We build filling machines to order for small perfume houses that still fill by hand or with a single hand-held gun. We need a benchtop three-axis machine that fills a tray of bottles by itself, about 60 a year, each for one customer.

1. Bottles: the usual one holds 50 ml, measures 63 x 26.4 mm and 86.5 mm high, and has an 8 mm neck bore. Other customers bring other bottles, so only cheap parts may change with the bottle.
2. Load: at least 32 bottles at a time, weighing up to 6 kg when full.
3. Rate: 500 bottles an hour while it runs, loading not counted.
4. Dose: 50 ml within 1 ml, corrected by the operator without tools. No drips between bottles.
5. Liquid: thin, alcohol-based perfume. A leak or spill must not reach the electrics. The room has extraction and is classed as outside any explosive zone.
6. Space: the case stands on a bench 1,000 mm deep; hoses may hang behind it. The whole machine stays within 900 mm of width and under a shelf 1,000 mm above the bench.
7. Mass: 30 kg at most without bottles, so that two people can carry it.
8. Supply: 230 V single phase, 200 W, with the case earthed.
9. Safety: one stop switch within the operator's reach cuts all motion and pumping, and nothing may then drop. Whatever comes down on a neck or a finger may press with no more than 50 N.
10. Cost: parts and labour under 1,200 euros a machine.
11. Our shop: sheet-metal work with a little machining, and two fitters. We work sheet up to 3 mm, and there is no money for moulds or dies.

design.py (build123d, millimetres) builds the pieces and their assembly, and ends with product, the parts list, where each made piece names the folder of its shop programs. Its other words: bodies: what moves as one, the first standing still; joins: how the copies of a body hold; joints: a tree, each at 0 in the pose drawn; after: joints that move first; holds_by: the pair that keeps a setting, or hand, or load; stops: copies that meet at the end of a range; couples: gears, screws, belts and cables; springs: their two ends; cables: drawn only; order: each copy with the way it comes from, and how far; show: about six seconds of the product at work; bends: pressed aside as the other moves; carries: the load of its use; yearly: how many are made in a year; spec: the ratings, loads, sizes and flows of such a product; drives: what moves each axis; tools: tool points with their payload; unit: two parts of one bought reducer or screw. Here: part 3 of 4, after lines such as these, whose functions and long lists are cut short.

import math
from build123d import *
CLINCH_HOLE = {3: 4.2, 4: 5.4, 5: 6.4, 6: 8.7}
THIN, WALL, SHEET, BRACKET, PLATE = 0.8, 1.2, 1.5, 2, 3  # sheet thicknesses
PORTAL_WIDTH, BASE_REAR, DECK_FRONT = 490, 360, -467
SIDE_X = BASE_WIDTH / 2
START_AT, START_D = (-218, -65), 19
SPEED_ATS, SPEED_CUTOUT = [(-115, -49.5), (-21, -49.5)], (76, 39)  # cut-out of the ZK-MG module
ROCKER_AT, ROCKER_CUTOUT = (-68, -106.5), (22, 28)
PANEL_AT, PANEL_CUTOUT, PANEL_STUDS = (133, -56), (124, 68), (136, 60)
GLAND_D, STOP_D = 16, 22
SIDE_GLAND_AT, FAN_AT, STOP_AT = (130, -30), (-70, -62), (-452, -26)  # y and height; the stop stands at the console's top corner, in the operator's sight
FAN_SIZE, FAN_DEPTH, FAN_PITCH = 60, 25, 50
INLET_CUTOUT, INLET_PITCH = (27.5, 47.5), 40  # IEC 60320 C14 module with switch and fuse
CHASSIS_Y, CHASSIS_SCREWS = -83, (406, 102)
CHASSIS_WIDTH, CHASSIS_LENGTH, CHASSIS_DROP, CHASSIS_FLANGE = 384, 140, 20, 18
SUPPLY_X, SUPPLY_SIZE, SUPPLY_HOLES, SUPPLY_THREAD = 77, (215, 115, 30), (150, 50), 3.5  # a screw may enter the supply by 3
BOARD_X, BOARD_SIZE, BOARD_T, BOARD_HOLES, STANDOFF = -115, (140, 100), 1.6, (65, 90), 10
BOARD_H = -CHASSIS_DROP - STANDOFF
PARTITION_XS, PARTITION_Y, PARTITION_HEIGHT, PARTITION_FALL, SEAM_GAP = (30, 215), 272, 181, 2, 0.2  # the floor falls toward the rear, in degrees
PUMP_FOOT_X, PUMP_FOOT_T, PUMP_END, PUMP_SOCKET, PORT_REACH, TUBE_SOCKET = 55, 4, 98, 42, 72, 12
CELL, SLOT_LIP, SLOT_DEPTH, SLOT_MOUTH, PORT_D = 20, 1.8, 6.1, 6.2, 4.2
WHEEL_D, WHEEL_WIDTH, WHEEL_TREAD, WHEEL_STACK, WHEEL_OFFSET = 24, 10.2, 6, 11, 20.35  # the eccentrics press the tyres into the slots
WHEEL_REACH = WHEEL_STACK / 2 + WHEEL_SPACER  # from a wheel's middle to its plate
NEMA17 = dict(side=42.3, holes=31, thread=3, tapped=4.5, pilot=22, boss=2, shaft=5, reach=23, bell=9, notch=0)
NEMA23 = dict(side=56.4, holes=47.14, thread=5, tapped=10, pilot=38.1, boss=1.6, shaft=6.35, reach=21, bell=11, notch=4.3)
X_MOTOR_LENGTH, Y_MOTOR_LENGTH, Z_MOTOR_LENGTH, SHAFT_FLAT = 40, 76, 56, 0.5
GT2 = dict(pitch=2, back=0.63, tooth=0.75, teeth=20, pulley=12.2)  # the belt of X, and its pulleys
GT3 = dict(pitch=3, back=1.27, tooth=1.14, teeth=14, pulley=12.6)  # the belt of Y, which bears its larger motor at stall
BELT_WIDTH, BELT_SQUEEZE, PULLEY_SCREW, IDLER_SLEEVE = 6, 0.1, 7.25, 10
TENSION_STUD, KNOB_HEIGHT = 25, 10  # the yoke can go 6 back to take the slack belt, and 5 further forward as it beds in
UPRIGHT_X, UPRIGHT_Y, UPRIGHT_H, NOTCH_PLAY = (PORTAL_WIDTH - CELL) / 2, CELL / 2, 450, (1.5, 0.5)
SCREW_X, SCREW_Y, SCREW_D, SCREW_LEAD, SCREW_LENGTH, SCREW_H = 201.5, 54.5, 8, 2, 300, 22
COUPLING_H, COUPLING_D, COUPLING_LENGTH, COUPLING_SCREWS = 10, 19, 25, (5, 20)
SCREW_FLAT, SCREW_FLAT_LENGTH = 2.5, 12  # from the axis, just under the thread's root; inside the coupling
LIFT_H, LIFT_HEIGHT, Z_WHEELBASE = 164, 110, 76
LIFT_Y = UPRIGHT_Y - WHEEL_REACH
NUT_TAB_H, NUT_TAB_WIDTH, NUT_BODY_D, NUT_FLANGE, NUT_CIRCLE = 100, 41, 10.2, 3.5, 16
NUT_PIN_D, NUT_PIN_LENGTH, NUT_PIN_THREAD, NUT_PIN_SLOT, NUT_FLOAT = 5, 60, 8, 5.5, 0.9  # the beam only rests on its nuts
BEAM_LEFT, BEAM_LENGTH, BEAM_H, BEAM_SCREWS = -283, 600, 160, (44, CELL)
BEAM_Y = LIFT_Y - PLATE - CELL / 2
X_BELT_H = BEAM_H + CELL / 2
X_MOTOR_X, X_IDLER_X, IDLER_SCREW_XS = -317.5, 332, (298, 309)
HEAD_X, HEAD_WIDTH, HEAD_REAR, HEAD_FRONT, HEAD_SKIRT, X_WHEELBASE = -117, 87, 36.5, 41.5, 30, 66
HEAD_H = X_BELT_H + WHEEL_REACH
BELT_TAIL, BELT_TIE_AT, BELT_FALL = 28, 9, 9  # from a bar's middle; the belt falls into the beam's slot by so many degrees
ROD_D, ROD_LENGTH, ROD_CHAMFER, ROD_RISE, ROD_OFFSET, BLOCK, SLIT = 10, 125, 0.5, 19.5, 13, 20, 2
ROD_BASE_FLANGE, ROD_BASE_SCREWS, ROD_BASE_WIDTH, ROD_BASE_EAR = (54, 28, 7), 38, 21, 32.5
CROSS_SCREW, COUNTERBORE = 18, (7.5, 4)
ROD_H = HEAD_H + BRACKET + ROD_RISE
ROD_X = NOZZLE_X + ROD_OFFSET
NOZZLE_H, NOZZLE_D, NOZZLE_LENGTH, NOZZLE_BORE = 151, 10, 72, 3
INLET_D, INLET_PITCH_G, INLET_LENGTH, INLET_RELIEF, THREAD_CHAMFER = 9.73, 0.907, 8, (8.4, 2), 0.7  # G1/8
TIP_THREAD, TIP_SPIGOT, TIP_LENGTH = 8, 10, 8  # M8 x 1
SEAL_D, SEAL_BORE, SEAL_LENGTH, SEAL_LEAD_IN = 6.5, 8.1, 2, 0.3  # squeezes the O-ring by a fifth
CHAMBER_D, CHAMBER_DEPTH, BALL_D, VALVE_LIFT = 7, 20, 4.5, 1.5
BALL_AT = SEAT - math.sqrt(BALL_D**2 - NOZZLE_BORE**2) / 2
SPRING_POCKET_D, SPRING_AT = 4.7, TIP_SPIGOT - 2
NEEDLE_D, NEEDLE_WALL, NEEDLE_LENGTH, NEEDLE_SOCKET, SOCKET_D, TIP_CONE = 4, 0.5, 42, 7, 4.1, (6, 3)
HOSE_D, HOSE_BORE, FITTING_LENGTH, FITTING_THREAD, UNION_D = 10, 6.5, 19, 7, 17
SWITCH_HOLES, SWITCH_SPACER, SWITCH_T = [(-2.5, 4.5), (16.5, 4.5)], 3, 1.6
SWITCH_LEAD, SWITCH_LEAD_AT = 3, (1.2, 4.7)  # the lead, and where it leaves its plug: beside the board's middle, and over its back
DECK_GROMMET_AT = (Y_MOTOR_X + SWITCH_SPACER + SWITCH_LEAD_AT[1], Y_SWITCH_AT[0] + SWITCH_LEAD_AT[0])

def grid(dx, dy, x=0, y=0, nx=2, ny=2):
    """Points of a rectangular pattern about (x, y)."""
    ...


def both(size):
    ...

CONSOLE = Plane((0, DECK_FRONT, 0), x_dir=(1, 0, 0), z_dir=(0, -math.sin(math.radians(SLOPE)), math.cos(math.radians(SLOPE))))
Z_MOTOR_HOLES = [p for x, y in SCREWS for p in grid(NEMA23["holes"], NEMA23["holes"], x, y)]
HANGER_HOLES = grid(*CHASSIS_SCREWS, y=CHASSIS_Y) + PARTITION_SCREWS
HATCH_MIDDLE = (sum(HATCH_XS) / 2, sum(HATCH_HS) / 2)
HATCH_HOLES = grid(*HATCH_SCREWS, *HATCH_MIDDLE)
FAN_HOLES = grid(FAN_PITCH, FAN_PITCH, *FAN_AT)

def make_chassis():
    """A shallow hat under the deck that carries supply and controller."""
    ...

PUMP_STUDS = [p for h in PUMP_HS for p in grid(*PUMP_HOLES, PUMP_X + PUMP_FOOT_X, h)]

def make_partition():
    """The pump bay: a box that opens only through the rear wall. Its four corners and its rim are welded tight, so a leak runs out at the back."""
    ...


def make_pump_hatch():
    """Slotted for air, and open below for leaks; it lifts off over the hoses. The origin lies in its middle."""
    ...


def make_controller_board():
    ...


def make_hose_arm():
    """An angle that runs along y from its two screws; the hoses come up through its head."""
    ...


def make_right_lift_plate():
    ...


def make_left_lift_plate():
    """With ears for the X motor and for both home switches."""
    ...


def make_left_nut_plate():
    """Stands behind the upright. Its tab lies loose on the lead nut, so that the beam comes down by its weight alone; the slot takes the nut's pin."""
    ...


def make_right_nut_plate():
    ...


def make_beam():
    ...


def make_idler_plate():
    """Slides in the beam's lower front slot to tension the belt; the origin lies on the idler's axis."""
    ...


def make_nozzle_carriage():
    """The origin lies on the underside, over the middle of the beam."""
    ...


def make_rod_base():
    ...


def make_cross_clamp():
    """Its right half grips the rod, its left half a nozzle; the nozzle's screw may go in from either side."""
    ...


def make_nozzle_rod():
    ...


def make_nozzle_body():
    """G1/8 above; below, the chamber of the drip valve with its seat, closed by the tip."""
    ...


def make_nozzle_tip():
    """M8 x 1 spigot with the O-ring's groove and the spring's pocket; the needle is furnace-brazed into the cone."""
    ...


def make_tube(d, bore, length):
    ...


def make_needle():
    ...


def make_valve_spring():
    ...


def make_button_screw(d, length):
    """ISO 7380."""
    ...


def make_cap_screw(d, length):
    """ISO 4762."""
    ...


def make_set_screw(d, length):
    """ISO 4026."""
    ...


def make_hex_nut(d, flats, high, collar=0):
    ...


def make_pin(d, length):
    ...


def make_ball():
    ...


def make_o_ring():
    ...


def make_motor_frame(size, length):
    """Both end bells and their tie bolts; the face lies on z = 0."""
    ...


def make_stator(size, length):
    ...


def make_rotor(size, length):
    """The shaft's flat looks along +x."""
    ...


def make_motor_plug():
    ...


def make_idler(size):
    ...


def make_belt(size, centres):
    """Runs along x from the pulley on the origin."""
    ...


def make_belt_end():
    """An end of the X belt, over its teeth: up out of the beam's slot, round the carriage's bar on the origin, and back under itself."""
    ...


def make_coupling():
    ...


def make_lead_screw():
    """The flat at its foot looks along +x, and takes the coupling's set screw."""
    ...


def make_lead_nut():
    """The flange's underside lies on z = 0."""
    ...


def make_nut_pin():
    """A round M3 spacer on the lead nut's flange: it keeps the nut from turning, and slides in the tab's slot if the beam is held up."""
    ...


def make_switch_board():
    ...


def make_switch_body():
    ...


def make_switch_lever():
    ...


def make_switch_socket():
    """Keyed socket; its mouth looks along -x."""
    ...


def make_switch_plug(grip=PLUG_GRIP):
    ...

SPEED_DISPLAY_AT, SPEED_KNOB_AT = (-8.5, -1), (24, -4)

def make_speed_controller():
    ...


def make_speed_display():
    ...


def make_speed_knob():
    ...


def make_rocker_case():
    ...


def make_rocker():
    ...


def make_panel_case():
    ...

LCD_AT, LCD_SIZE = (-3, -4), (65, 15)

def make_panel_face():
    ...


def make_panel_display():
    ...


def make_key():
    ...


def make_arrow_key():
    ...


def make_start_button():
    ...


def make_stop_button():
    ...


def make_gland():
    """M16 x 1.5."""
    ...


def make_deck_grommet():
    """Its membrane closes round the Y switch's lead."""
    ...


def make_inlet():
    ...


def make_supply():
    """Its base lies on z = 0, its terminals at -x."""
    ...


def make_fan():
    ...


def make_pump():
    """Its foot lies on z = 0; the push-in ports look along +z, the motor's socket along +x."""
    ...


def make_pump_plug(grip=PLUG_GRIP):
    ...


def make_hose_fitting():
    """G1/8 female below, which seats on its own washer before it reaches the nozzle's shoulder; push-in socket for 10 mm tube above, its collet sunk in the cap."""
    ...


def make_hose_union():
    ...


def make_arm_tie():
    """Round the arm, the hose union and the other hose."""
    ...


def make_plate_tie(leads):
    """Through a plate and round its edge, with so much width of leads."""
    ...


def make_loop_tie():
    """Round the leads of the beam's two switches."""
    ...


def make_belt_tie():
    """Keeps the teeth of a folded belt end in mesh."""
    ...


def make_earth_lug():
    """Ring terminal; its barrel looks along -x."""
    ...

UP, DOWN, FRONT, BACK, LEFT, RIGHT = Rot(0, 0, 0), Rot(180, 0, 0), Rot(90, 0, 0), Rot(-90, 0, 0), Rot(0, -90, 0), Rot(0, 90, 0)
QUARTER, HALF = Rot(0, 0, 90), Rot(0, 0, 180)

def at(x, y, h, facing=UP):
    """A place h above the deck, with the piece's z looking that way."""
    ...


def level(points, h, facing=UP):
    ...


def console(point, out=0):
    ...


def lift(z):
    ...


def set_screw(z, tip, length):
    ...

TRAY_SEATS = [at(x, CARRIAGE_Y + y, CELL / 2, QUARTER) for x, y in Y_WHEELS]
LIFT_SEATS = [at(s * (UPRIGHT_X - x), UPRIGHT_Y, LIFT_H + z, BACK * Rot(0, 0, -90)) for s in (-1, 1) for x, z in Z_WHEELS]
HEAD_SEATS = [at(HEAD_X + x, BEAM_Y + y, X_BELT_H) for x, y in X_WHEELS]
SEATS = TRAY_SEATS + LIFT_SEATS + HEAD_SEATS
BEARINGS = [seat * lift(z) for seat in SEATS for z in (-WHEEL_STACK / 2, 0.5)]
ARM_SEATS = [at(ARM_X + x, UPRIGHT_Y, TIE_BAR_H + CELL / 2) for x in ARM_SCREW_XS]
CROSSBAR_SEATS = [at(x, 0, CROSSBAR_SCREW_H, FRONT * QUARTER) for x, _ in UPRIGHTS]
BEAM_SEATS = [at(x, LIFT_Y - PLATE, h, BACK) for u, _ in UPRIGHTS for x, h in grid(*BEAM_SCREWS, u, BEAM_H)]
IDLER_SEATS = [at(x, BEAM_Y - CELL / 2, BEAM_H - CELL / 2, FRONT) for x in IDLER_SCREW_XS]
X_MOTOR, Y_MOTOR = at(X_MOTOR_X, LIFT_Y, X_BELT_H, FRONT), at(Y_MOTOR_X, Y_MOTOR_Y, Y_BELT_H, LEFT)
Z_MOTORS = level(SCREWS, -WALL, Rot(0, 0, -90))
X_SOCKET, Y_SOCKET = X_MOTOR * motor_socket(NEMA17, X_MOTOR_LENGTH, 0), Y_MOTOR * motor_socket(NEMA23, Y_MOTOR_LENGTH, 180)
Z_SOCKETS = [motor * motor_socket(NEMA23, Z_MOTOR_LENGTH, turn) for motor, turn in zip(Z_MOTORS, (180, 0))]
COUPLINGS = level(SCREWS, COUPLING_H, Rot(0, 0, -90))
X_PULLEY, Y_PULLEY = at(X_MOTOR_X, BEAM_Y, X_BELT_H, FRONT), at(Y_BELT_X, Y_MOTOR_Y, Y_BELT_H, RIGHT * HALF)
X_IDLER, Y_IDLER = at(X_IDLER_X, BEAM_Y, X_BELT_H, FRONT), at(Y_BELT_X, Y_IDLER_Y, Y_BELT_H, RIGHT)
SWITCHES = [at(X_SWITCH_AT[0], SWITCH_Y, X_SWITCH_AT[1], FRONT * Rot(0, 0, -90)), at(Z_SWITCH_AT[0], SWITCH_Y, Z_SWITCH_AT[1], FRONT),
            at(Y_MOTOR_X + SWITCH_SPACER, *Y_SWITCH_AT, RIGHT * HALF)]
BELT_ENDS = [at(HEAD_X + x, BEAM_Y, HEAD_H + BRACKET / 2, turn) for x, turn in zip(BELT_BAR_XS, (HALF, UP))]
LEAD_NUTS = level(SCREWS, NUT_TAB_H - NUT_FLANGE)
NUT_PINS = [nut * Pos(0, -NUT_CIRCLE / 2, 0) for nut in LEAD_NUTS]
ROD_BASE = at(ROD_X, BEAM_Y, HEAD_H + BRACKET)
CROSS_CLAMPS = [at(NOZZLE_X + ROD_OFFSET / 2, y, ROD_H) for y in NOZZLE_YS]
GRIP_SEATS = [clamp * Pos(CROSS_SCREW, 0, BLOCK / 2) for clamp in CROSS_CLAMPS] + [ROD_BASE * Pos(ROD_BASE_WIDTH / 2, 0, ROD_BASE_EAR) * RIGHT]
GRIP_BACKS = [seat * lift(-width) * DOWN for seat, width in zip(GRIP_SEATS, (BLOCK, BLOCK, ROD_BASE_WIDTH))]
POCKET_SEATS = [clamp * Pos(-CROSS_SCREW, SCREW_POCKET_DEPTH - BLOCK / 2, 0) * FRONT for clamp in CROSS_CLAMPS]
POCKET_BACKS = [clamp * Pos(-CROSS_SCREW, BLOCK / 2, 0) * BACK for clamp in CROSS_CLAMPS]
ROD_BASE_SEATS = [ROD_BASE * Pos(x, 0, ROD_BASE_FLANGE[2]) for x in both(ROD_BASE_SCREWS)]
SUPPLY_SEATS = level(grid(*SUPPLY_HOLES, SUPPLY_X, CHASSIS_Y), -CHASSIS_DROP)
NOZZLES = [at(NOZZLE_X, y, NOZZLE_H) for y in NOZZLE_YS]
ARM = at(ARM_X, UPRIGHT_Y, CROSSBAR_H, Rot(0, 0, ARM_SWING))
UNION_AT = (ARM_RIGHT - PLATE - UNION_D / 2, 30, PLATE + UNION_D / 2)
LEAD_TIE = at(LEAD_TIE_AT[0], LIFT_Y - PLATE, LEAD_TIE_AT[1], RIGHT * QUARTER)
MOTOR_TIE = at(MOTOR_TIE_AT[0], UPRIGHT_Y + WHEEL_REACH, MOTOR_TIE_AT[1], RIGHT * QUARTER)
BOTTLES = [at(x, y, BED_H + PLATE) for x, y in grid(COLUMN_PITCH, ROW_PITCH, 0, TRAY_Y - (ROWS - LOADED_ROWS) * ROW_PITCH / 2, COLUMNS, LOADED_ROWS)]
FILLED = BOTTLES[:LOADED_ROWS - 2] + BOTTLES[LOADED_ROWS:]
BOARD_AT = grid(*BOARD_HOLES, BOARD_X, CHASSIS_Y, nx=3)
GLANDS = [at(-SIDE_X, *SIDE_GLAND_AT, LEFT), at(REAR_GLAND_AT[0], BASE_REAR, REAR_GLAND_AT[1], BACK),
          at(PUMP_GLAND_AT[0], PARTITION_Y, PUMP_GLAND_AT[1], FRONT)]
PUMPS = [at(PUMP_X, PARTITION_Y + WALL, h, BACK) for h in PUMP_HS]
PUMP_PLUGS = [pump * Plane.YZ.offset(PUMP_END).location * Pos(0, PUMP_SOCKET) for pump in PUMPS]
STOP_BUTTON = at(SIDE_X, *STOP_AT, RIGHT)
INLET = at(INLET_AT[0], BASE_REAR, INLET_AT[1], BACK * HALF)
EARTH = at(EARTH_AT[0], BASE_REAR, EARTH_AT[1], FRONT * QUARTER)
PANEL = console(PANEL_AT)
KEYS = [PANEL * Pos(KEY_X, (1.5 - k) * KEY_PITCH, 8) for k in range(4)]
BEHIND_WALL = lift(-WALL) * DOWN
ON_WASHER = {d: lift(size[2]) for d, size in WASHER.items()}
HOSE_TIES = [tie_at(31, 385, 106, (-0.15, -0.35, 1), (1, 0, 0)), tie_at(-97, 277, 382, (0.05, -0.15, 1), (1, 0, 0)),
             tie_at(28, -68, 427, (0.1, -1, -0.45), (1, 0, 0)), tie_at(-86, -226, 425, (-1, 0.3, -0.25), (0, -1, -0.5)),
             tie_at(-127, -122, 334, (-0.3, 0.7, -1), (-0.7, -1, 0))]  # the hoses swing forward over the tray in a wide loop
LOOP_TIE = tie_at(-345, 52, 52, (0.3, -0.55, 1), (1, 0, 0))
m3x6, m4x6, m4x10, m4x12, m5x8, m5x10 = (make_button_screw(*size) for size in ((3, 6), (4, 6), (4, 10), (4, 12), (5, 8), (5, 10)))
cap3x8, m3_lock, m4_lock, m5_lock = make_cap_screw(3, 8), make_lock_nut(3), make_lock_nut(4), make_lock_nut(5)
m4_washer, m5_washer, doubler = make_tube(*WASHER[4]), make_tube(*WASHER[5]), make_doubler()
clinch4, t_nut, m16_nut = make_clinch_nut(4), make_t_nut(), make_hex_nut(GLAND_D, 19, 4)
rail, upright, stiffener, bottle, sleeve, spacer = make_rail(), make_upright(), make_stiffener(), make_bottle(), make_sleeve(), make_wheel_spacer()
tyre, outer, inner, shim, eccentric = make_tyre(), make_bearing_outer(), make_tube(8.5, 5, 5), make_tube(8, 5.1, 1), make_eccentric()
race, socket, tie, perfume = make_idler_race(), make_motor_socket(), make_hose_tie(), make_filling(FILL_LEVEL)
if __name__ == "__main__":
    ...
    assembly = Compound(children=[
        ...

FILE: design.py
        *[p * lift(SHEET) * ON_WASHER[5] * m5x8 for p in CROSSBAR_SEATS],  # Crossbar screw
        ARM * make_hose_arm(),  # Hose arm-1
        *[p * t_nut for p in ARM_SEATS],  # Arm T-nut
        *[p * lift(SHEET + PLATE) * m5x10 for p in ARM_SEATS],  # Arm screw
        ARM * Pos(*UNION_AT) * FRONT * make_hose_union(),  # Hose union-1
        ARM * Pos(0, UNION_AT[1], 0) * FRONT * make_arm_tie(),  # Arm tie-1
        *[p * tie for p in HOSE_TIES],  # Hose tie
        LEAD_TIE * make_plate_tie(2 * SWITCH_LEAD + 0.5),  # Lead tie-1
        MOTOR_TIE * make_plate_tie(4),  # Motor tie-1
        LOOP_TIE * make_loop_tie(),  # Loop tie-1

        *[p * make_motor_frame(NEMA23, Z_MOTOR_LENGTH) for p in Z_MOTORS],  # Z motor frame
        *[p * make_stator(NEMA23, Z_MOTOR_LENGTH) for p in Z_MOTORS],  # Z stator
        *[p * make_rotor(NEMA23, Z_MOTOR_LENGTH) for p in Z_MOTORS],  # Z rotor
        *[p * socket for p in Z_SOCKETS],  # Z motor socket
        *[p * m5_washer for p in level(Z_MOTOR_HOLES, 0)],  # Z motor washer
        *[p * ON_WASHER[5] * m5x10 for p in level(Z_MOTOR_HOLES, 0)],  # Z motor screw
        *[p * make_coupling() for p in COUPLINGS],  # Coupling
        *[p * set_screw(z, tip, 5) * make_set_screw(4, 5) for p in COUPLINGS for z, tip in zip(COUPLING_SCREWS, (NEMA23["shaft"] / 2 - SHAFT_FLAT, SCREW_FLAT))],  # Coupling screw
        *[p * lift(SCREW_H - COUPLING_H) * make_lead_screw() for p in COUPLINGS],  # Lead screw
        *[p * make_lead_nut() for p in LEAD_NUTS],  # Lead nut
        *[p * lift(NUT_FLANGE) * make_nut_pin() for p in NUT_PINS],  # Nut pin
        *[p * DOWN * cap3x8 for p in NUT_PINS],  # Lead nut screw
        at(-UPRIGHT_X, LIFT_Y, LIFT_H) * make_left_lift_plate(),  # Left lift plate-1
        at(UPRIGHT_X, LIFT_Y, LIFT_H) * make_right_lift_plate(),  # Right lift plate-1
        at(-UPRIGHT_X, UPRIGHT_Y + WHEEL_REACH, LIFT_H) * make_left_nut_plate(),  # Left nut plate-1
        at(UPRIGHT_X, UPRIGHT_Y + WHEEL_REACH, LIFT_H) * make_right_nut_plate(),  # Right nut plate-1

        *[p * tyre for p in SEATS],  # Tyre
        *[p * outer for p in BEARINGS],  # Bearing outer ring
        *[p * inner for p in BEARINGS],  # Bearing inner ring
        *[p * lift(-0.5) * shim for p in SEATS],  # Shim
        *[p * lift(WHEEL_STACK / 2) * spacer for k, p in enumerate(SEATS) if k % 4 < 2],  # Wheel spacer
        *[p * lift(-WHEEL_REACH) * spacer for p in LIFT_SEATS],  # Wheel spacer
        *[p * lift(WHEEL_STACK / 2) * eccentric for k, p in enumerate(SEATS) if k % 4 >= 2],  # Eccentric
        *[p * lift(-WHEEL_STACK / 2) * DOWN * make_button_screw(5, 30) for p in TRAY_SEATS],  # Wheel bolt
        *[p * lift(WHEEL_REACH + BRACKET) * ON_WASHER[5] * make_button_screw(5, 30) for p in HEAD_SEATS],  # Wheel bolt
        *[p * lift(-WHEEL_REACH - PLATE) * DOWN * make_button_screw(5, 45) for p in LIFT_SEATS],  # Lift bolt
        *[p * lift(WHEEL_REACH + (BRACKET if p in HEAD_SEATS else PLATE)) * m5_washer for p in SEATS],  # Wheel washer
        *[p * lift(WHEEL_REACH + PLATE) * ON_WASHER[5] * m5_lock for p in TRAY_SEATS + LIFT_SEATS],  # Wheel nut
        *[p * lift(-WHEEL_STACK / 2) * DOWN * m5_lock for p in HEAD_SEATS],  # Wheel nut

        at(BEAM_LEFT, BEAM_Y, BEAM_H) * make_beam(),  # Beam-1
        *[p * t_nut for p in BEAM_SEATS + IDLER_SEATS],  # Beam T-nut
        *[p * lift(PLATE) * m5x8 for p in BEAM_SEATS + IDLER_SEATS],  # Beam screw
        X_MOTOR * make_motor_frame(NEMA17, X_MOTOR_LENGTH),  # X motor frame-1
        X_MOTOR * make_stator(NEMA17, X_MOTOR_LENGTH),  # X stator-1
        X_MOTOR * make_rotor(NEMA17, X_MOTOR_LENGTH),  # X rotor-1
        X_SOCKET * socket,  # X motor socket-1
        *[p * make_motor_plug() for p in (X_SOCKET, Y_SOCKET, *Z_SOCKETS)],  # Motor plug
        *[X_MOTOR * Pos(x, y, PLATE) * make_cap_screw(3, 6) for x, y in grid(NEMA17["holes"], NEMA17["holes"])],  # X motor screw
        X_PULLEY * make_belt(GT2, X_IDLER_X - X_MOTOR_X),  # X belt-1
        at(X_IDLER_X, BEAM_Y - CELL / 2, X_BELT_H) * make_idler_plate(),  # Idler plate-1
        X_IDLER * make_idler(GT2),  # Idler-1
        X_IDLER * race,  # Idler race-1
        X_IDLER * lift(CELL / 2 + PLATE) * make_button_screw(5, 25),  # Idler bolt-1
        X_IDLER * lift(-IDLER_SLEEVE / 2) * DOWN * m5_lock,  # Idler nut-1
        *[p * make_switch_board() for p in SWITCHES],  # Switch board
        *[p * make_switch_body() for p in SWITCHES],  # Switch body
        *[p * make_switch_lever() for p in SWITCHES],  # Switch lever
        *[p * make_switch_socket() for p in SWITCHES],  # Switch socket
        *[p * make_switch_plug() for p in SWITCHES],  # Switch plug
        *[p * Pos(x, y, -SWITCH_SPACER) * make_tube(6, 3.2, SWITCH_SPACER) for p in SWITCHES for x, y in SWITCH_HOLES],  # Switch spacer
        *[p * Pos(x, y, SWITCH_T) * cap3x8 for p in SWITCHES for x, y in SWITCH_HOLES],  # Switch screw

        at(HEAD_X, BEAM_Y, HEAD_H) * make_nozzle_carriage(),  # Nozzle carriage-1
        *[p * make_belt_end() for p in BELT_ENDS],  # X belt end
        *[p * Rot(0, BELT_FALL, 0) * Pos(BELT_TIE_AT, 0, 0) * RIGHT * QUARTER * make_belt_tie() for p in BELT_ENDS],  # Belt tie
        ROD_BASE * make_rod_base(),  # Rod base-1
        *[ROD_BASE * Pos(x, 0, -BRACKET) * DOWN * clinch4 for x in both(ROD_BASE_SCREWS)],  # Rod base nut
        *[p * m4_washer for p in ROD_BASE_SEATS],  # Rod base washer
        *[p * ON_WASHER[4] * m4x12 for p in ROD_BASE_SEATS],  # Rod base screw
        at(ROD_X, BEAM_Y + BLOCK / 2, ROD_H, FRONT) * make_nozzle_rod(),  # Nozzle rod-1
        *[p * make_cross_clamp() for p in CROSS_CLAMPS],  # Cross clamp
        *[p * lift(-COUNTERBORE[1]) * make_cap_screw(4, 25) for p in GRIP_SEATS],  # Clamp screw
        *[p * make_cap_screw(4, 22) for p in (POCKET_SEATS[0], POCKET_BACKS[1] * ON_WASHER[4])],  # Nozzle screw
        *[p * m4_washer for p in GRIP_BACKS + POCKET_BACKS],  # Clamp washer
        *[p * ON_WASHER[4] * m4_lock for p in GRIP_BACKS + POCKET_BACKS[:1]],  # Clamp nut
        *[p * m4_lock for p in POCKET_SEATS[1:]],  # Clamp nut
        *[p * make_nozzle_body() for p in NOZZLES],  # Nozzle body
        *[p * make_nozzle_tip() for p in NOZZLES],  # Nozzle tip
        *[p * lift(NEEDLE_SOCKET - TIP_LENGTH - NEEDLE_LENGTH) * make_needle() for p in NOZZLES],  # Needle
        *[p * lift(SEAL_LENGTH / 2) * make_o_ring() for p in NOZZLES],  # Tip seal
        *[p * lift(SPRING_AT) * make_valve_spring() for p in NOZZLES],  # Valve spring
        *[p * lift(BALL_AT) * make_ball() for p in NOZZLES],  # Valve ball
        *[p * lift(NOZZLE_LENGTH - FITTING_THREAD) * make_hose_fitting() for p in NOZZLES],  # Hose fitting

        at(0, CHASSIS_Y, 0) * make_chassis(),  # Chassis-1
        at(0, 0, 0) * make_partition(),  # Partition-1
        *[p * clinch4 for p in level(HANGER_HOLES, -2 * WALL, DOWN)],  # Hanger nut
        *[p * m4x6 for p in level(HANGER_HOLES, 0)],  # Hanger screw
        at(SUPPLY_X, CHASSIS_Y, -CHASSIS_DROP - WALL, DOWN) * make_supply(),  # Power supply-1
        *[p * m4_washer for p in SUPPLY_SEATS],  # Supply washer
        *[p * ON_WASHER[4] * make_button_screw(4, 5) for p in SUPPLY_SEATS],  # Supply screw
        *[p * make_tube(CLINCH_HOLE[3], 3, STANDOFF) for p in level(BOARD_AT, -CHASSIS_DROP, DOWN)],  # Standoff
        at(BOARD_X, CHASSIS_Y, BOARD_H, DOWN) * make_controller_board(),  # Controller board-1
        *[p * m3x6 for p in level(BOARD_AT, BOARD_H - BOARD_T, DOWN)],  # Board screw
        at(WALL - SIDE_X, *FAN_AT, RIGHT) * make_fan(),  # Fan-1
        *[at(-SIDE_X, y, h, LEFT) * make_button_screw(4, 35) for y, h in FAN_HOLES],  # Fan screw
        *[at(WALL + FAN_DEPTH - SIDE_X, y, h, RIGHT) * m4_lock for y, h in FAN_HOLES],  # Fan nut
        INLET * make_inlet(),  # Mains inlet-1
        *[INLET * Pos(x, 0, 3) * make_button_screw(3, 10) for x in both(INLET_PITCH)],  # Inlet screw
        *[INLET * Pos(x, 0, 0) * BEHIND_WALL * m3_lock for x in both(INLET_PITCH)],  # Inlet nut
        EARTH * make_pin(4, 12),  # Earth stud-1
        EARTH * lift(WALL) * make_earth_lug(),  # Earth lug-1
        EARTH * lift(WALL + 0.8) * m4_lock,  # Earth nut-1
        *[p * make_gland() for p in GLANDS],  # Gland

        *[p * BEHIND_WALL * m16_nut for p in GLANDS],  # Gland nut
        at(*DECK_GROMMET_AT, 0) * make_deck_grommet(),  # Deck grommet-1
        STOP_BUTTON * make_stop_button(),  # Stop button-1
        STOP_BUTTON * BEHIND_WALL * make_hex_nut(STOP_D, 27, 5),  # Stop button nut-1

        *[p * make_pump() for p in PUMPS],  # Pump
        *[p * make_pump_plug() for p in PUMP_PLUGS],  # Pump plug
        *[at(x, PARTITION_Y, h, BACK) * make_pin(4, 12) for x, h in PUMP_STUDS],  # Pump stud
        *[at(x, PARTITION_Y + WALL + PUMP_FOOT_T, h, BACK) * m4_lock for x, h in PUMP_STUDS],  # Pump nut
        at(HATCH_MIDDLE[0], BASE_REAR + THIN, HATCH_MIDDLE[1], FRONT) * make_pump_hatch(),  # Pump hatch-1
        *[at(x, BASE_REAR - WALL, h, FRONT) * clinch4 for x, h in HATCH_HOLES],  # Hatch nut
        *[at(x, BASE_REAR + THIN, h, BACK) * m4x6 for x, h in HATCH_HOLES],  # Hatch screw

        console(START_AT) * make_start_button(),  # Start button-1
        console(START_AT) * BEHIND_WALL * make_hex_nut(START_D, 22, 3),  # Start button nut-1
        *[console(p) * make_speed_controller() for p in SPEED_ATS],  # Speed controller
        *[console(p) * Pos(SPEED_DISPLAY_AT) * make_speed_display() for p in SPEED_ATS],  # Speed display
        *[console(p) * Pos(SPEED_KNOB_AT) * make_speed_knob() for p in SPEED_ATS],  # Speed knob
        console(ROCKER_AT) * make_rocker_case(),  # Rocker switch-1
        *[console(ROCKER_AT) * Pos(x, 0, 0) * make_rocker() for x in both(10.6)],  # Rocker
        PANEL * make_panel_case(),  # Operator panel-1
        PANEL * make_panel_face(),  # Panel face-1
        PANEL * Pos(LCD_AT) * make_panel_display(),  # Panel display-1
        KEYS[0] * make_key(),  # Menu key-1
        KEYS[1] * make_key(),  # Set key-1
        *[p * turn * make_arrow_key() for p, turn in zip(KEYS[2:], (UP, HALF))],  # Arrow key
        *[PANEL * Pos(p) * BEHIND_WALL * m3_lock for p in grid(*PANEL_STUDS)],  # Panel nut
    ])


# ---------------------------------------------------------------- the product's lists
def n(piece, first, last=None):
    """Names of the copies 1 to first, or first to last."""
    return [f"{piece}-{k}" for k in (range(first, last + 1) if last else range(1, first + 1))]


def one(*pieces, k=1):
    return [f"{piece}-{k}" for piece in pieces]


def point(place):
    return [round(v, 3) for v in place.position]


def axis(place):
    return [round(v, 4) for v in place.z_axis.direction]


def thread(male, d, pitch, start, end):
    return {"male": male, "d": d, "pitch": pitch, "from": list(start), "to": list(end)}


def made(folder, material, finish, *threads):
    return {"folder": folder, "material": material, "finish": finish, **({"threads": list(threads)} if threads else {})}


def bought(name, finish=None, grams=None, *threads, **more):
    given = {"finish": finish, "grams": grams, "threads": list(threads), **more}
    return {"bought": name, **{key: value for key, value in given.items() if value}}


def motor(prefix, name, size, grams):
    taps = [thread(False, size["thread"], {3: 0.5, 5: 0.8}[size["thread"]], (x, y, 0), (x, y, -size["tapped"])) for x, y in grid(size["holes"], size["holes"])]
    return {f"{prefix} motor frame": bought(name, "aluminium", round(0.2 * grams), *taps, material="aluminium A380"),
            f"{prefix} stator": bought(name, "black paint", round(0.5 * grams), material="mild steel S235"),
            f"{prefix} rotor": bought(name, "steel", round(0.3 * grams), material="steel C45"),
            f"{prefix} motor socket": bought(name, "white plastic", material="PA6")}


def motor_parts(prefix, k=1):
    return one(f"{prefix} motor frame", f"{prefix} stator", f"{prefix} rotor", f"{prefix} motor socket", k=k)


def switch_parts(k):
    return one("Switch board", "Switch body", "Switch lever", "Switch socket", k=k)


def axles(first, last):
    """What stands still inside those wheels."""
    return n("Bearing inner ring", 2 * first - 1, 2 * last) + n("Shim", first, last)


STAINLESS, ALUMINIUM, SHEET_ALUMINIUM, EXTRUDED = "stainless steel 304", "aluminium 6061-T6", "aluminium 5052-H32", "aluminium 6063-T6"
BRUSHED, BLACK, WHITE, RED = "stainless steel", "black plastic", "white plastic", "#ee1c2e plastic"
LEAD_SCREW, HOME_SWITCH = "lead screw Tr8 x 2, 300 long, with a flat at one end and flanged brass nut", "lever home switch on a 40 x 16 board, 5 V"
SPEED_MODULE, OPERATOR_PANEL = "DC motor speed controller module ZK-MG, 24 V 5 A", "operator panel module, 2 x 16 LCD and four keys, 5 V"
X_BELT = "GT2 toothed belt 6 mm, cut 1344 long"
BOTTLE = "perfume bottle 50 ml with FEA 15 neck, and its filling"
TWIN_ROCKER = "twin rocker switch KCD2, 24 V 6 A"
IDLER, TRAY_IDLER = (f"GT{size['pitch']} idler pulley {size['teeth']} teeth, on ball bearings, 5 mm bore" for size in (GT2, GT3))
PATCHED_SCREWS = {  # for tapped holes, clinch nuts and T-nuts: bought with a polyamide patch on the thread, which locks again after a cover has been off
    "ISO7380 M3x6": ["Board screw"], "ISO7380 M4x5": ["Supply screw"], "ISO7380 M4x6": ["Cover screw", "Hanger screw", "Hatch screw"],
    "ISO7380 M4x10": ["Pillar screw", "Bracket screw"], "ISO7380 M4x12": ["Tray screw", "Rod base screw"],
    "ISO7380 M5x8": ["Upright screw", "Crossbar screw", "Beam screw"], "ISO7380 M5x10": ["Stop screw", "Arm screw", "Z motor screw"],
    "ISO4762 M3x6": ["X motor screw"], "ISO4762 M3x8": ["Lead nut screw", "Switch screw"], "ISO4762 M3x10": ["Belt clamp screw"],
    "ISO4762 M4x10": ["Pocket plate screw", "Tensioner screw"], "ISO4762 M4x20": ["Rail screw"],
    "ISO4762 M5x10": ["Y motor screw"], "ISO4762 M5x25": ["Bed screw", "Tie bar screw"],
    "ISO4026 M3x4": ["Yoke lock screw"], "ISO4026 M3x5": ["Pulley screw"], "ISO4026 M4x5": ["Coupling screw"],
}
FASTENERS = {  # the plain screws go into nuts with a nylon insert
    **{f"{standard} with thread lock patch DIN 267-28": names for standard, names in PATCHED_SCREWS.items()},
    "ISO7380 M3x10": ["Inlet screw"], "ISO7380 M4x35": ["Fan screw"], "ISO7380 M5x25": ["Idler bolt"], "ISO7380 M5x30": ["Wheel bolt"], "ISO7380 M5x45": ["Lift bolt"],
    "ISO4762 M4x22": ["Nozzle screw"], "ISO4762 M4x25": ["Clamp screw"],
    "ISO10511 M3": ["Inlet nut", "Panel nut"], "ISO10511 M4": ["Clamp nut", "Fan nut", "Earth nut", "Pump nut"], "ISO7040 M5": ["Wheel nut", "Idler nut"],
    "ISO7089 M4": ["Clamp washer", "Rod base washer", "Supply washer"], "ISO7089 M5": ["Crossbar washer", "Z motor washer", "Wheel washer"],
    "wide washer DIN 9021 M5": ["Upright washer"], "ISO2338 5x20": ["Idler pin"],
}
CLINCH_PARTS = {  # of hardened stainless, since they must be harder than the sheet
    "CLINCH M3": ["Belt clamp nut"], "CLINCH M4": ["Cover nut", "Deck nut", "Tray nut", "Tensioner nut", "Rod base nut", "Hanger nut", "Hatch nut"],
    "CLINCH M5": ["Bed nut"], "CLINCH M6": ["Foot nut"], "STANDOFF M3x10": ["Standoff"], "STUD M4x12": ["Earth stud", "Pump stud"],
}
PIECES = {
    **{name: made(name.lower().replace(" ", "_"), STAINLESS, BRUSHED) for name in (
        "Housing", "Left side", "Right side", "Stiffener", "Doubler", "Bottom cover", "Chassis", "Partition", "Pump hatch", "Foot plate", "Pocket plate", "Motor bracket", "Motor hood",
        "Tensioner bracket", "Crossbar", "Hose arm", "Left lift plate", "Right lift plate", "Nozzle carriage", "Nozzle rod")},
    **{name: made(name.lower().replace(" ", "_"), "mild steel S235", "black paint") for name in ("Left nut plate", "Right nut plate", "Idler plate")},
    **{name: made(name.lower().replace(" ", "_"), EXTRUDED, "aluminium") for name in ("Rail", "Upright", "Tie bar", "Beam")},
    **{name: made(name.lower().replace(" ", "_"), SHEET_ALUMINIUM, "aluminium") for name in ("Tray carriage", "Bed")},
    **{name: made(name.lower().replace(" ", "_"), ALUMINIUM, "aluminium") for name in (
        "Belt clamp", "Tensioner frame", "Yoke", "Wheel spacer", "Sleeve", "Bed pillar", "Tray spacer", "Tray pillar")},
    "Rod base": made("rod_base", "acetal (POM)", BLACK),
    "Cross clamp": made("cross_clamp", "acetal (POM)", BLACK),
    "Nozzle body": made("nozzle_body", "stainless steel 316", BRUSHED, thread(False, TIP_THREAD, 1, (0, 0, SEAL_LENGTH), (0, 0, TIP_SPIGOT + 3)),
                        thread(True, INLET_D, INLET_PITCH_G, (0, 0, NOZZLE_LENGTH), (0, 0, NOZZLE_LENGTH - INLET_LENGTH + 2))),
    "Nozzle tip": made("nozzle_tip", "stainless steel 316", BRUSHED, thread(True, TIP_THREAD, 1, (0, 0, TIP_SPIGOT), (0, 0, SEAL_LENGTH))),
    "Needle": made("needle", "stainless steel 316", BRUSHED),
    "Valve spring": made("valve_spring", STAINLESS, BRUSHED),
    "Controller board": made("controller_board", "FR4", "green plastic"),

    **{name: bought(standard, BRUSHED, material=STAINLESS) for standard, names in FASTENERS.items() for name in names},
    **{name: bought(standard, BRUSHED, material="stainless steel 420") for standard, names in CLINCH_PARTS.items() for name in names},
    **{name: bought("T-slot nut M5, 20 series", "zinc steel", None, thread(False, 5, 0.8, (0, 0, -1), (0, 0, -5.3)), material="mild steel S235")
       for name in ("Stop T-nut", "Upright T-nut", "Crossbar T-nut", "Arm T-nut", "Beam T-nut")},
    "Tyre": bought("V-slot wheel tyre 24 x 10.2", BLACK, material="acetal (POM)"),
    "Bearing outer ring": bought("BEARING 625"),
    "Bearing inner ring": bought("BEARING 625"),
    "Shim": bought("shim washer DIN 988 5 x 8 x 1", BRUSHED, material=STAINLESS),
    "Eccentric": bought("eccentric spacer for V-slot wheels, 8 long", BRUSHED, material=STAINLESS),
    **motor("X", "stepper motor NEMA 17 x 40, 0.42 N m 1.5 A", NEMA17, 280),
    **motor("Y", "stepper motor NEMA 23 x 76, flange tapped M5, 1.9 N m 2.8 A", NEMA23, 1050),
    **motor("Z", "stepper motor NEMA 23 x 56, flange tapped M5, 1.26 N m 2.8 A", NEMA23, 700),
    **{f"{name} pulley": bought(f"GT{belt['pitch']} pulley {belt['teeth']} teeth, {size['shaft']} mm bore", "aluminium", None,
                                thread(False, 3, 0.5, (8, 0, PULLEY_SCREW), (size["shaft"] / 2 - SHAFT_FLAT, 0, PULLEY_SCREW)), material=ALUMINIUM)
       for name, size, belt in (("X", NEMA17, GT2), ("Y", NEMA23, GT3))},
    "Idler": bought(IDLER, "aluminium", material=ALUMINIUM),
    "Idler race": bought(IDLER, "steel", material="bearing steel 100Cr6"),
    "Y idler": bought(TRAY_IDLER, "aluminium", material=ALUMINIUM),
    "Y idler race": bought(TRAY_IDLER, "steel", material="bearing steel 100Cr6"),
    **{name: bought(X_BELT, "black rubber", material="rubber CR") for name in ("X belt", "X belt end")},
    "Y belt": bought("GT3 toothed belt 6 mm, 3 mm pitch, cut 1584 long", "black rubber", material="rubber CR"),  # stretched 4 by its 70 N, with 1 between its ends
    "Tension stud": bought(f"ISO4026 M5x{TENSION_STUD}", "blackened steel"),  # bonded into the yoke with strong threadlocker
    "Tension knob": bought("fluted knob 26 with M5 through thread", BLACK, 8, thread(False, 5, 0.8, (0, 0, 0), (0, 0, KNOB_HEIGHT))),
    "Coupling": bought("shaft coupling 19 x 25, bores 6.35 and 8", "aluminium", None,
                       *[thread(False, 4, 0.7, (COUPLING_D / 2, 0, z), (SCREW_FLAT, 0, z)) for z in COUPLING_SCREWS], material=ALUMINIUM),
    "Lead screw": bought(LEAD_SCREW, "steel", 100, material=STAINLESS),
    "Lead nut": bought(LEAD_SCREW, "brass", 12, material="brass C360"),
    "Nut pin": bought(f"round spacer M3 x {NUT_PIN_LENGTH}, {NUT_PIN_D} across", BRUSHED, None, thread(False, 3, 0.5, (0, 0, 0), (0, 0, NUT_PIN_THREAD)), material="stainless steel 303"),
    "Switch board": bought(HOME_SWITCH, "#c8202a plastic", 2),
    "Switch body": bought(HOME_SWITCH, BLACK, 1),
    "Switch lever": bought(HOME_SWITCH, BRUSHED, material="stainless spring steel 301", flexible=True),
    "Switch socket": bought(HOME_SWITCH, WHITE),
    "Switch plug": bought("keyed three-pole plug JST XH", WHITE, material="PA6"),
    "Motor plug": bought("keyed four-pole plug JST XH", WHITE, material="PA6"),
    "Pump plug": bought("sealed keyed two-pole plug, 3 A", BLACK, material="PA6"),
    "Switch spacer": bought("nylon spacer 6 x 3.2 x 3", WHITE, material="PA6"),
    "Power supply": bought("enclosed power supply 230 V to 24 V 8.8 A 211 W", "aluminium", 660,
                           *[thread(False, 4, 0.7, (x, y, 0), (x, y, SUPPLY_THREAD)) for x, y in grid(*SUPPLY_HOLES)]),
    "Fan": bought("fan 60 x 25, 24 V 2 W", BLACK, 55),
    "Mains inlet": bought("IEC C14 inlet with two-pole switch and slow fuse, 250 V 4 A", BLACK, 35),
    "Earth lug": bought("ring terminal M4, earth", "brass", material="brass C260"),
    "Gland": bought("cable gland M16 x 1.5 IP68, with a seal pierced for its leads", BLACK, 8, thread(True, GLAND_D, 1.5, (0, 0, 0), (0, 0, -8))),
    "Gland nut": bought("gland lock nut M16 x 1.5", BLACK, None, thread(False, GLAND_D, 1.5, (0, 0, 0), (0, 0, 4)), material="PA6"),
    "Deck grommet": bought("sealing membrane grommet for a 10 mm hole", "black rubber", material="rubber EPDM"),
    "Deck rim": bought("self-adhesive strip of closed-cell EPDM, 8 x 10, 2.9 m", "black rubber", 35, material="rubber EPDM"),  # its joints are closed with sealant
    "Stop button": bought("latching mushroom stop switch 22 mm, break contact 24 V 10 A", RED, 40, thread(True, STOP_D, 1.5, (0, 0, 0), (0, 0, -14))),
    "Stop button nut": bought("panel nut M22 x 1.5", BLACK, None, thread(False, STOP_D, 1.5, (0, 0, 0), (0, 0, 5)), material="PA6"),
    "Start button": bought("metal push button switch 19 mm, 24 V 2 A", "chrome", 22, thread(True, START_D, 1, (0, 0, 0), (0, 0, -16))),
    "Start button nut": bought("panel nut M19 x 1", BRUSHED, None, thread(False, START_D, 1, (0, 0, 0), (0, 0, 3)), material=STAINLESS),
    "Speed controller": bought(SPEED_MODULE, BLACK, 40, material="ABS"),
    "Speed display": bought(SPEED_MODULE, "#e02020 plastic"),
    "Speed knob": bought(SPEED_MODULE, BLACK),
    "Rocker switch": bought(TWIN_ROCKER, BLACK, 12, material="PA6"),
    "Rocker": bought(TWIN_ROCKER, "#b01820 plastic"),
    "Operator panel": bought(OPERATOR_PANEL, "#d8dce2 plastic", 190, *[thread(True, 3, 0.5, (x, y, 0), (x, y, -7)) for x, y in grid(*PANEL_STUDS)]),
    "Panel face": bought(OPERATOR_PANEL, BLACK),
    "Panel display": bought(OPERATOR_PANEL, "#3c50b4 plastic"),
    "Menu key": bought(OPERATOR_PANEL, RED),
    "Set key": bought(OPERATOR_PANEL, WHITE),
    "Arrow key": bought(OPERATOR_PANEL, WHITE),
    "Pump": bought("diaphragm pump 24 V 18 W, 1.2 l/min, enclosed motor, PP head with PTFE diaphragm", "dark grey plastic", 430),
    "Hose fitting": bought("push-in fitting G1/8 female for 10 mm tube, with sealing washer", WHITE, None,
                           thread(False, INLET_D, INLET_PITCH_G, (0, 0, 0), (0, 0, FITTING_THREAD)), material="acetal (POM)"),
    "Hose union": bought("push-in union for 10 mm tube", BLACK, material="acetal (POM)"),
    "Hose tie": bought("cable tie 3 mm", BLACK, material="PA6", flexible=True),
    "Arm tie": bought("cable tie 4 mm", WHITE, material="PA6", flexible=True),
    **{name: bought("cable tie 2.5 mm", BLACK, material="PA6", flexible=True) for name in ("Lead tie", "Motor tie", "Loop tie", "Belt tie")},
    "Tip seal": bought("ORING 6.5x1", "black rubber", material="rubber FKM"),
    "Valve ball": bought(f"ground PTFE ball {BALL_D}", WHITE, material="PTFE"),
    "Foot": bought("rubber foot 25 x 15 with M6 stud", "black rubber", 14, thread(True, 6, 1, (0, 0, 0), (0, 0, 10))),
    "Bottle": bought(BOTTLE, "clear", material="glass", prop=True),
    "Perfume": bought(BOTTLE, "#c98e68 plastic", 41, prop=True),
}

TRACKS = [("Rail-1", "Rail-1", "Rail-2", "Rail-2"), ("Upright-1",) * 4, ("Upright-2",) * 4, ("Beam-1",) * 4]
WHEELS = [(k + 1, seat, ("tray", "beam", "beam", "head")[k // 4], "YZZX"[k // 4], TRACKS[k // 4][k % 4]) for k, seat in enumerate(SEATS)]
BODIES = {
    "frame": one("Housing"),
    "tray": [*one("Tray carriage", "Belt clamp", "Bed", "Foot plate", "Pocket plate"), *n("Bottle", len(BOTTLES)), *n("Perfume", len(FILLED)),
             *[c for name in ("Belt clamp nut", "Belt clamp screw", "Bed nut", "Bed pillar", "Bed screw", "Tray nut", "Tray spacer", "Tray screw", "Tray pillar",
                            "Pillar screw", "Pocket plate screw", "Wheel bolt", "Wheel washer", "Wheel nut") for c in n(name, 4)],
             *axles(1, 4), *n("Wheel spacer", 2), *n("Eccentric", 2)],
    "beam": [*one("Beam", "Left lift plate", "Right lift plate", "Left nut plate", "Right nut plate", "X motor frame", "X stator", "X motor socket", "X belt", "Idler plate", "Idler bolt", "Idler nut"),
             "Idler race-1", "Sleeve-9", *n("Beam T-nut", 10), *n("Beam screw", 10), *n("X motor screw", 4), *n("Lead nut", 2), *n("Nut pin", 2), *n("Lead nut screw", 2),
             *switch_parts(1), *switch_parts(2), *n("Switch plug", 2), "Motor plug-1", *n("Switch spacer", 4), *n("Switch screw", 4), *one("Lead tie", "Motor tie", "Loop tie"),
             *axles(5, 12), *n("Wheel spacer", 3, 6), *n("Wheel spacer", 9, 16), *n("Eccentric", 3, 6), *n("Lift bolt", 8), *n("Wheel washer", 5, 12), *n("Wheel nut", 5, 12)],
    "head": [*one("Nozzle carriage", "Rod base", "Nozzle rod"), *n("Clamp screw", 3), *n("Clamp washer", 5), *n("Clamp nut", 5),
             *[c for name in ("X belt end", "Belt tie", "Nozzle screw", "Rod base nut", "Rod base washer", "Rod base screw", "Cross clamp",
                            "Nozzle body", "Nozzle tip", "Needle", "Tip seal", "Valve spring", "Hose fitting") for c in n(name, 2)],
             *axles(13, 16), *n("Wheel spacer", 7, 8), *n("Eccentric", 7, 8), *n("Wheel bolt", 5, 8), *n("Wheel washer", 13, 16), *n("Wheel nut", 13, 16),
             *n("Hose tie", 4, 5)],
    "Y rotor": one("Y rotor", "Y pulley", "Pulley screw"), "X rotor": ["X rotor-1", "X pulley-1", "Pulley screw-2"],
    "Y idler": ["Y idler-1"], "X idler": ["Idler-1"],
    **{f"screw {k}": one("Z rotor", "Coupling", "Lead screw", k=k) + n("Coupling screw", 2 * k - 1, 2 * k) for k in (1, 2)},
    **{f"valve {k}": [f"Valve ball-{k}"] for k in (1, 2)},
    **{f"wheel {k}": [f"Tyre-{k}", *n("Bearing outer ring", 2 * k - 1, 2 * k)] for k, *_ in WHEELS},
}
CLINCHED = {
    "Housing-1": n("Deck nut", 6) + n("Cover nut", 9, 10) + n("Hatch nut", 4) + ["Earth stud-1"], "Doubler-1": n("Deck nut", 7, 8), "Doubler-2": n("Deck nut", 9, 10),
    "Left side-1": n("Cover nut", 4) + n("Foot nut", 2), "Right side-1": n("Cover nut", 5, 8) + n("Foot nut", 3, 4), "Bed-1": n("Tray nut", 4),
    "Tray carriage-1": n("Belt clamp nut", 4) + n("Bed nut", 4), "Tensioner bracket-1": n("Tensioner nut", 2), "Nozzle carriage-1": n("Rod base nut", 2),
    "Chassis-1": n("Hanger nut", 4) + n("Standoff", 6), "Partition-1": n("Hanger nut", 5, 6) + n("Pump stud", 8),
}
JOINS = [
    *[[side, "Housing-1", "weld"] for side in one("Left side", "Right side", "Partition")],  # TIG all along, ground flush
    *[[sheet, "Housing-1", "weld"] for sheet in n("Stiffener", 2) + n("Doubler", 2)],  # spot welds
    *[[nut, sheet, "press"] for sheet, nuts in CLINCHED.items() for nut in nuts],  # the sheet flows into the shank's knurl and undercut
    *[[ring, f"Tyre-{k}", "press"] for k, *_ in WHEELS for ring in n("Bearing outer ring", 2 * k - 1, 2 * k)],
    *[[plug, socket, "press"] for plug, socket in zip(n("Motor plug", 4) + n("Switch plug", 3) + n("Pump plug", 2),
                                                      one("X motor socket", "Y motor socket") + n("Z motor socket", 2) + n("Switch socket", 3) + n("Pump", 2))],  # a friction latch
    *[[case, "Housing-1", "snap"] for case in n("Speed controller", 2) + one("Rocker switch", "Deck grommet")],
    *[[clamp, "Nozzle rod-1", "clamp"] for clamp in one("Rod base") + n("Cross clamp", 2)],
    *[[*one("Cross clamp", "Nozzle body", k=k), "clamp"] for k in (1, 2)],
    *[[*one("Needle", "Nozzle tip", k=k), "braze"] for k in (1, 2)],  # in a vacuum, with silver filler
    *[[*one("Switch body", part, k=k), how] for k in (1, 2, 3) for part, how in (("Switch board", "solder"), ("Switch lever", "press"))],  # as bought; the lever is hinged and sprung
    *[[part, "Operator panel-1", "glue"] for part in one("Panel face", "Panel display")],  # the membrane and its keys, as bought
    *[[key, "Panel face-1", "glue"] for key in one("Menu key", "Set key") + n("Arrow key", 2)],
    *[["Arm tie-1", tied, "tie"] for tied in one("Hose arm", "Hose union")],
    ["Deck rim-1", "Housing-1", "glue"],
    ["Lead tie-1", "Left lift plate-1", "tie"], ["Motor tie-1", "Left nut plate-1", "tie"],
    *[[*one("Belt tie", "X belt end", k=k), "tie"] for k in (1, 2)],
    *[[plate, nut, "rests"] for plate, nut in zip(one("Left nut plate", "Right nut plate"), n("Lead nut", 2))],
]


def hinge(name, on, place):
    return {"name": name, "type": "hinge", "on": on, "moves": name, "at": point(place), "axis": axis(place)}


CLEAR_OF_NECKS = {"Z": 45}  # the controller lifts the needles out before X or Y moves
X_DEGREES_PER_MM, Y_DEGREES_PER_MM = (360 / (size["teeth"] * size["pitch"]) for size in (GT2, GT3))

# ---------------------------------------------------------------- order of assembly
ABOVE, BELOW, AHEAD, BEHIND, WEST, EAST = [0, 0, 1], [0, 0, -1], [0, -1, 0], [0, 1, 0], [-1, 0, 0], [1, 0, 0]
OUTSIDE, INSIDE = list(CONSOLE.z_dir), list(-CONSOLE.z_dir)


def put(copies, way=None, travel=45):
    copies = [copies] if isinstance(copies, str) else copies
    return {"put": copies, "from": way, "travel": travel} if way else {"put": copies}


def led(copies, *moves):
    return {"put": [copies] if isinstance(copies, str) else copies, "path": [list(move) for move in moves]}


def group(name, *steps):
    return {"group": name, "steps": list(steps)}


def wheel_groups(first, last):
    """Both bearings are pressed into each tyre, with the shim between them."""
    for k, seat, *_ in WHEELS[first - 1:last]:
        way, back = axis(seat), axis(seat * DOWN)
        yield group(f"wheel {k}", put(f"Tyre-{k}"), put(one("Bearing outer ring", "Bearing inner ring", k=2 * k - 1), back, 15),
                    put(f"Shim-{k}", way, 15), put(one("Bearing outer ring", "Bearing inner ring", k=2 * k), way, 15))


def wheels_on(first, last, way):
    return [put(f"@wheel {k}", way) for k in range(first, last + 1)]


FURNACE_STEPS = [group(f"tip {k}", put(f"Nozzle tip-{k}"), put(f"Needle-{k}", BELOW)) for k in (1, 2)]
CASE_STEPS = [
    put("Housing-1"), put(n("Deck nut", 6), BELOW, 250), led(n("Cover nut", 9, 10), (0, 0, 10), (300, 0, 0)), put("Earth stud-1", BEHIND),
    led(n("Hatch nut", 4), (0, -40, 0), (0, 0, -220)),
    *[group(f"doubler {k}", put(f"Doubler-{k}"), put(CLINCHED[f"Doubler-{k}"], BELOW)) for k in (1, 2)],
    put(n("Stiffener", 2), BELOW, 250), led("@doubler 1", (0, 0, -30), (0, -30, 0), (0, 0, -220)), put("@doubler 2", BELOW, 250),
    group("pump bay", put("Partition-1"), led(n("Hanger nut", 5, 6), (0, 0, -10), (0, 100, 0)), put(n("Pump stud", 8), AHEAD)),
    led("@pump bay", (0, -30, 0), (0, 0, -230)), put(n("Hanger screw", 5, 6), ABOVE),
    *[step for side, way in (("Left side-1", WEST), ("Right side-1", EAST))
      for step in (group(side[:-2], put(side), put(CLINCHED[side], ABOVE, 250)), put("@" + side[:-2], way))],
    *[step for k, way in ((1, WEST), (2, EAST)) for step in (
        group(f"upright {k}", put(f"Upright-{k}"), *[put(f"Upright T-nut-{j}", BELOW, 210) for j in range(3 * k - 2, 3 * k + 1)]), put(f"@upright {k}", ABOVE, 220),
        put(n("Upright washer", 3 * k - 2, 3 * k), way), put(n("Upright screw", 3 * k - 2, 3 * k), way))],
    *[led(motor_parts("Z", k), (0, 0, -30), (s * 20, 0, 0), (0, 0, -220)) for k, s in ((1, 1), (2, -1))], put(n("Z motor washer", 8), ABOVE), put(n("Z motor screw", 8), ABOVE),
    *[led(f"Motor plug-{k}", [15 * v for v in axis(socket)], (0, 0, -220)) for k, socket in zip((3, 4), Z_SOCKETS)],
    put(n("Coupling", 2), ABOVE), put(["Coupling screw-1", "Coupling screw-3"], AHEAD),
]
TRAY_AXIS_STEPS = [
    put(n("Rail", 2), ABOVE), put(n("Rail screw", 6), ABOVE),
    *wheel_groups(1, 4),
    group("tray carriage", put("Tray carriage-1"), put(CLINCHED["Tray carriage-1"], BELOW), put(n("Wheel spacer", 2) + n("Eccentric", 2), BELOW),
          *wheels_on(1, 4, BELOW), put(n("Wheel bolt", 4), BELOW), put(n("Wheel washer", 4), ABOVE), put(n("Wheel nut", 4), ABOVE)),
    put("@tray carriage", AHEAD, 480), put("Deck rim-1", ABOVE),
    put(["Stop T-nut-1", "Stop T-nut-3"], AHEAD), put(["Stop T-nut-2", "Stop T-nut-4"], BEHIND), put(n("Sleeve", 4), ABOVE), put(n("Stop screw", 4), ABOVE),
    group("tray drive", put("Motor bracket-1"), put(motor_parts("Y"), EAST), put("Motor hood-1", ABOVE), put(n("Y motor screw", 4), WEST), put("Y pulley-1", WEST), put("Pulley screw-1", ABOVE),
          put(n("Switch spacer", 5, 6), EAST), put(switch_parts(3), EAST), put(n("Switch screw", 5, 6), EAST), put("Switch plug-3", BELOW), put("Motor plug-2", BEHIND)),
    put("Deck grommet-1", ABOVE), put("@tray drive", ABOVE, 80),
    group("tensioner bracket", put("Tensioner bracket-1"), put(CLINCHED["Tensioner bracket-1"], EAST)), put("@tensioner bracket", ABOVE), put(n("Bracket screw", 4), ABOVE, 80),
    group("yoke", put("Yoke-1"), put(one("Y idler", "Y idler race"), ABOVE), put("Idler pin-1", WEST)),
    put("Tensioner frame-1", ABOVE), put(n("Tensioner screw", 2), WEST), put("@yoke", ABOVE), put("Tension stud-1", AHEAD), put("Tension knob-1", AHEAD),
    {"put": ["Y belt-1"], "in_place": "threaded"}, led("Belt clamp-1", (0, 0, 3), (30, 0, 0), (0, 0, 40)), put(n("Belt clamp screw", 4), ABOVE), put("Yoke lock screw-1", EAST),
    put(n("Bed pillar", 4), ABOVE), group("bed", put("Bed-1"), put(CLINCHED["Bed-1"], BELOW)), put("@bed", ABOVE, 450), put(n("Bed screw", 4), ABOVE),
]


def lift_carriage(k, side, *more):
    """Both plates of one side with their four wheels between them."""
    wheels, pair = (4 * k + 1, 4 * k + 4), (2 * k + 1, 2 * k + 2)
    return group(f"lift {k}", put(f"{side} lift plate-1"), put(n("Lift bolt", 4 * k - 3, 4 * k), AHEAD, 70), put(n("Wheel spacer", 4 * k + 5, 4 * k + 8), BEHIND),
                 *wheels_on(*wheels, BEHIND), put(n("Wheel spacer", *pair) + n("Eccentric", *pair), BEHIND), put(f"{side} nut plate-1", BEHIND),
                 put(n("Wheel washer", *wheels), BEHIND, 60), put(n("Wheel nut", *wheels), BEHIND, 60), *more)


BEAM_STEPS = [  # each lift carriage first finds its place on its upright and its nut; only then is the beam screwed to both
    put(n("Stop T-nut", 5, 6), ABOVE, 410), put(n("Sleeve", 5, 6), BEHIND, 12), put(n("Stop screw", 5, 6), BEHIND),
    *[step for k in (1, 2) for step in (
        group(f"lead screw {k}", put(one("Lead screw", "Lead nut", k=k)), put(f"Nut pin-{k}", ABOVE, 240), put(f"Lead nut screw-{k}", BELOW, 100)),
        put(f"@lead screw {k}", ABOVE))], put(["Coupling screw-2", "Coupling screw-4"], AHEAD),
    *wheel_groups(5, 12),
    lift_carriage(1, "Left", put(motor_parts("X"), BEHIND), put(n("X motor screw", 4), AHEAD), put("X pulley-1", AHEAD), put("Pulley screw-2", EAST, 12),
                  put(n("Switch spacer", 4), AHEAD), put(switch_parts(1), AHEAD), put(switch_parts(2), AHEAD), put(n("Switch screw", 4), AHEAD),
                  put("Switch plug-1", ABOVE), put("Switch plug-2", WEST), put("Motor plug-1", BELOW)),
    lift_carriage(2, "Right"), *[put(f"@lift {k}", ABOVE, 370) for k in (1, 2)],
    *wheel_groups(13, 16),
    group("nozzle carriage", put("Nozzle carriage-1"), put(CLINCHED["Nozzle carriage-1"], BELOW), put(n("Wheel washer", 13, 16), ABOVE), put(n("Wheel bolt", 5, 8), ABOVE),
          put(n("Wheel spacer", 7, 8) + n("Eccentric", 7, 8), BELOW), *wheels_on(13, 16, BELOW), put(n("Wheel nut", 13, 16), BELOW)),
    group("beam", put("Beam-1"), put("@nozzle carriage", WEST, 230),
          *[put(n("Beam T-nut", k, k + 1), way, 110) for k, way in ((3, WEST), (1, WEST), (5, EAST), (7, EAST))], put("Beam T-nut-9", EAST), put("Beam T-nut-10", EAST),
          put("Idler plate-1", AHEAD), put(n("Beam screw", 9, 10), AHEAD), put("Idler bolt-1", AHEAD), put("Sleeve-9", BEHIND),
          put(one("Idler", "Idler race"), BEHIND), put("Idler nut-1", BEHIND)),
    put("@beam", AHEAD, 90), put(n("Beam screw", 8), BEHIND, 80),
    {"put": ["X belt-1", *n("X belt end", 2)], "in_place": "threaded"}, {"put": n("Belt tie", 2), "in_place": "tied"},
    put(n("Stop T-nut", 7, 8), ABOVE, 80), put(n("Sleeve", 7, 8), BEHIND), put(n("Stop screw", 7, 8), BEHIND),
    put(n("Crossbar T-nut", 2), ABOVE), group("tie bar", put("Tie bar-1"), put("Arm T-nut-1", WEST, 250), put("Arm T-nut-2", EAST, 250)),
    put("@tie bar", ABOVE), put("Tie bar screw-1", WEST), put("Tie bar screw-2", EAST),
    put("Crossbar-1", AHEAD), put(n("Crossbar washer", 2), AHEAD), put(n("Crossbar screw", 2), AHEAD), put("Hose arm-1", ABOVE), put(n("Arm screw", 2), ABOVE),
]


def clamp_screw(k, way, back):
    return [put(f"Clamp screw-{k}", way), put(f"Clamp washer-{k}", back), put(f"Clamp nut-{k}", back)]


NOZZLE_SCREW_STEPS = {  # each head looks away from the other clamp, so that a key reaches it with both in place
    1: [put("Nozzle screw-1", AHEAD), put("Clamp washer-4", BEHIND), put("Clamp nut-4", BEHIND)],
    2: [put("Clamp nut-5", AHEAD), put("Clamp washer-5", BEHIND), put("Nozzle screw-2", BEHIND)],
}
NOZZLE_STEPS = [  # last, since the nozzles are set to the bottles, the rear one first
    put("Rod base-1", ABOVE), put(n("Rod base washer", 2), ABOVE), put(n("Rod base screw", 2), ABOVE), put("Nozzle rod-1", AHEAD), *clamp_screw(3, EAST, WEST),
    *[step for k in (2, 1) for step in (
        group(f"sealed tip {k}", put(f"@tip {k}"), put(f"Tip seal-{k}", ABOVE)),
        group(f"nozzle {k}", put(f"Nozzle body-{k}"), put(f"Valve ball-{k}", BELOW), put(f"Valve spring-{k}", BELOW), put(f"@sealed tip {k}", BELOW),
              put(f"Hose fitting-{k}", ABOVE)),
        group(f"clamp {k}", put(f"Cross clamp-{k}"), *NOZZLE_SCREW_STEPS[k], *clamp_screw(k, ABOVE, BELOW)),
        put(f"@clamp {k}", AHEAD, 100), put(f"@nozzle {k}", ABOVE, 130))],
    put("Hose union-1", ABOVE), {"put": [*one("Arm tie", "Lead tie", "Motor tie", "Loop tie"), *n("Hose tie", 5)], "in_place": "tied"},
]
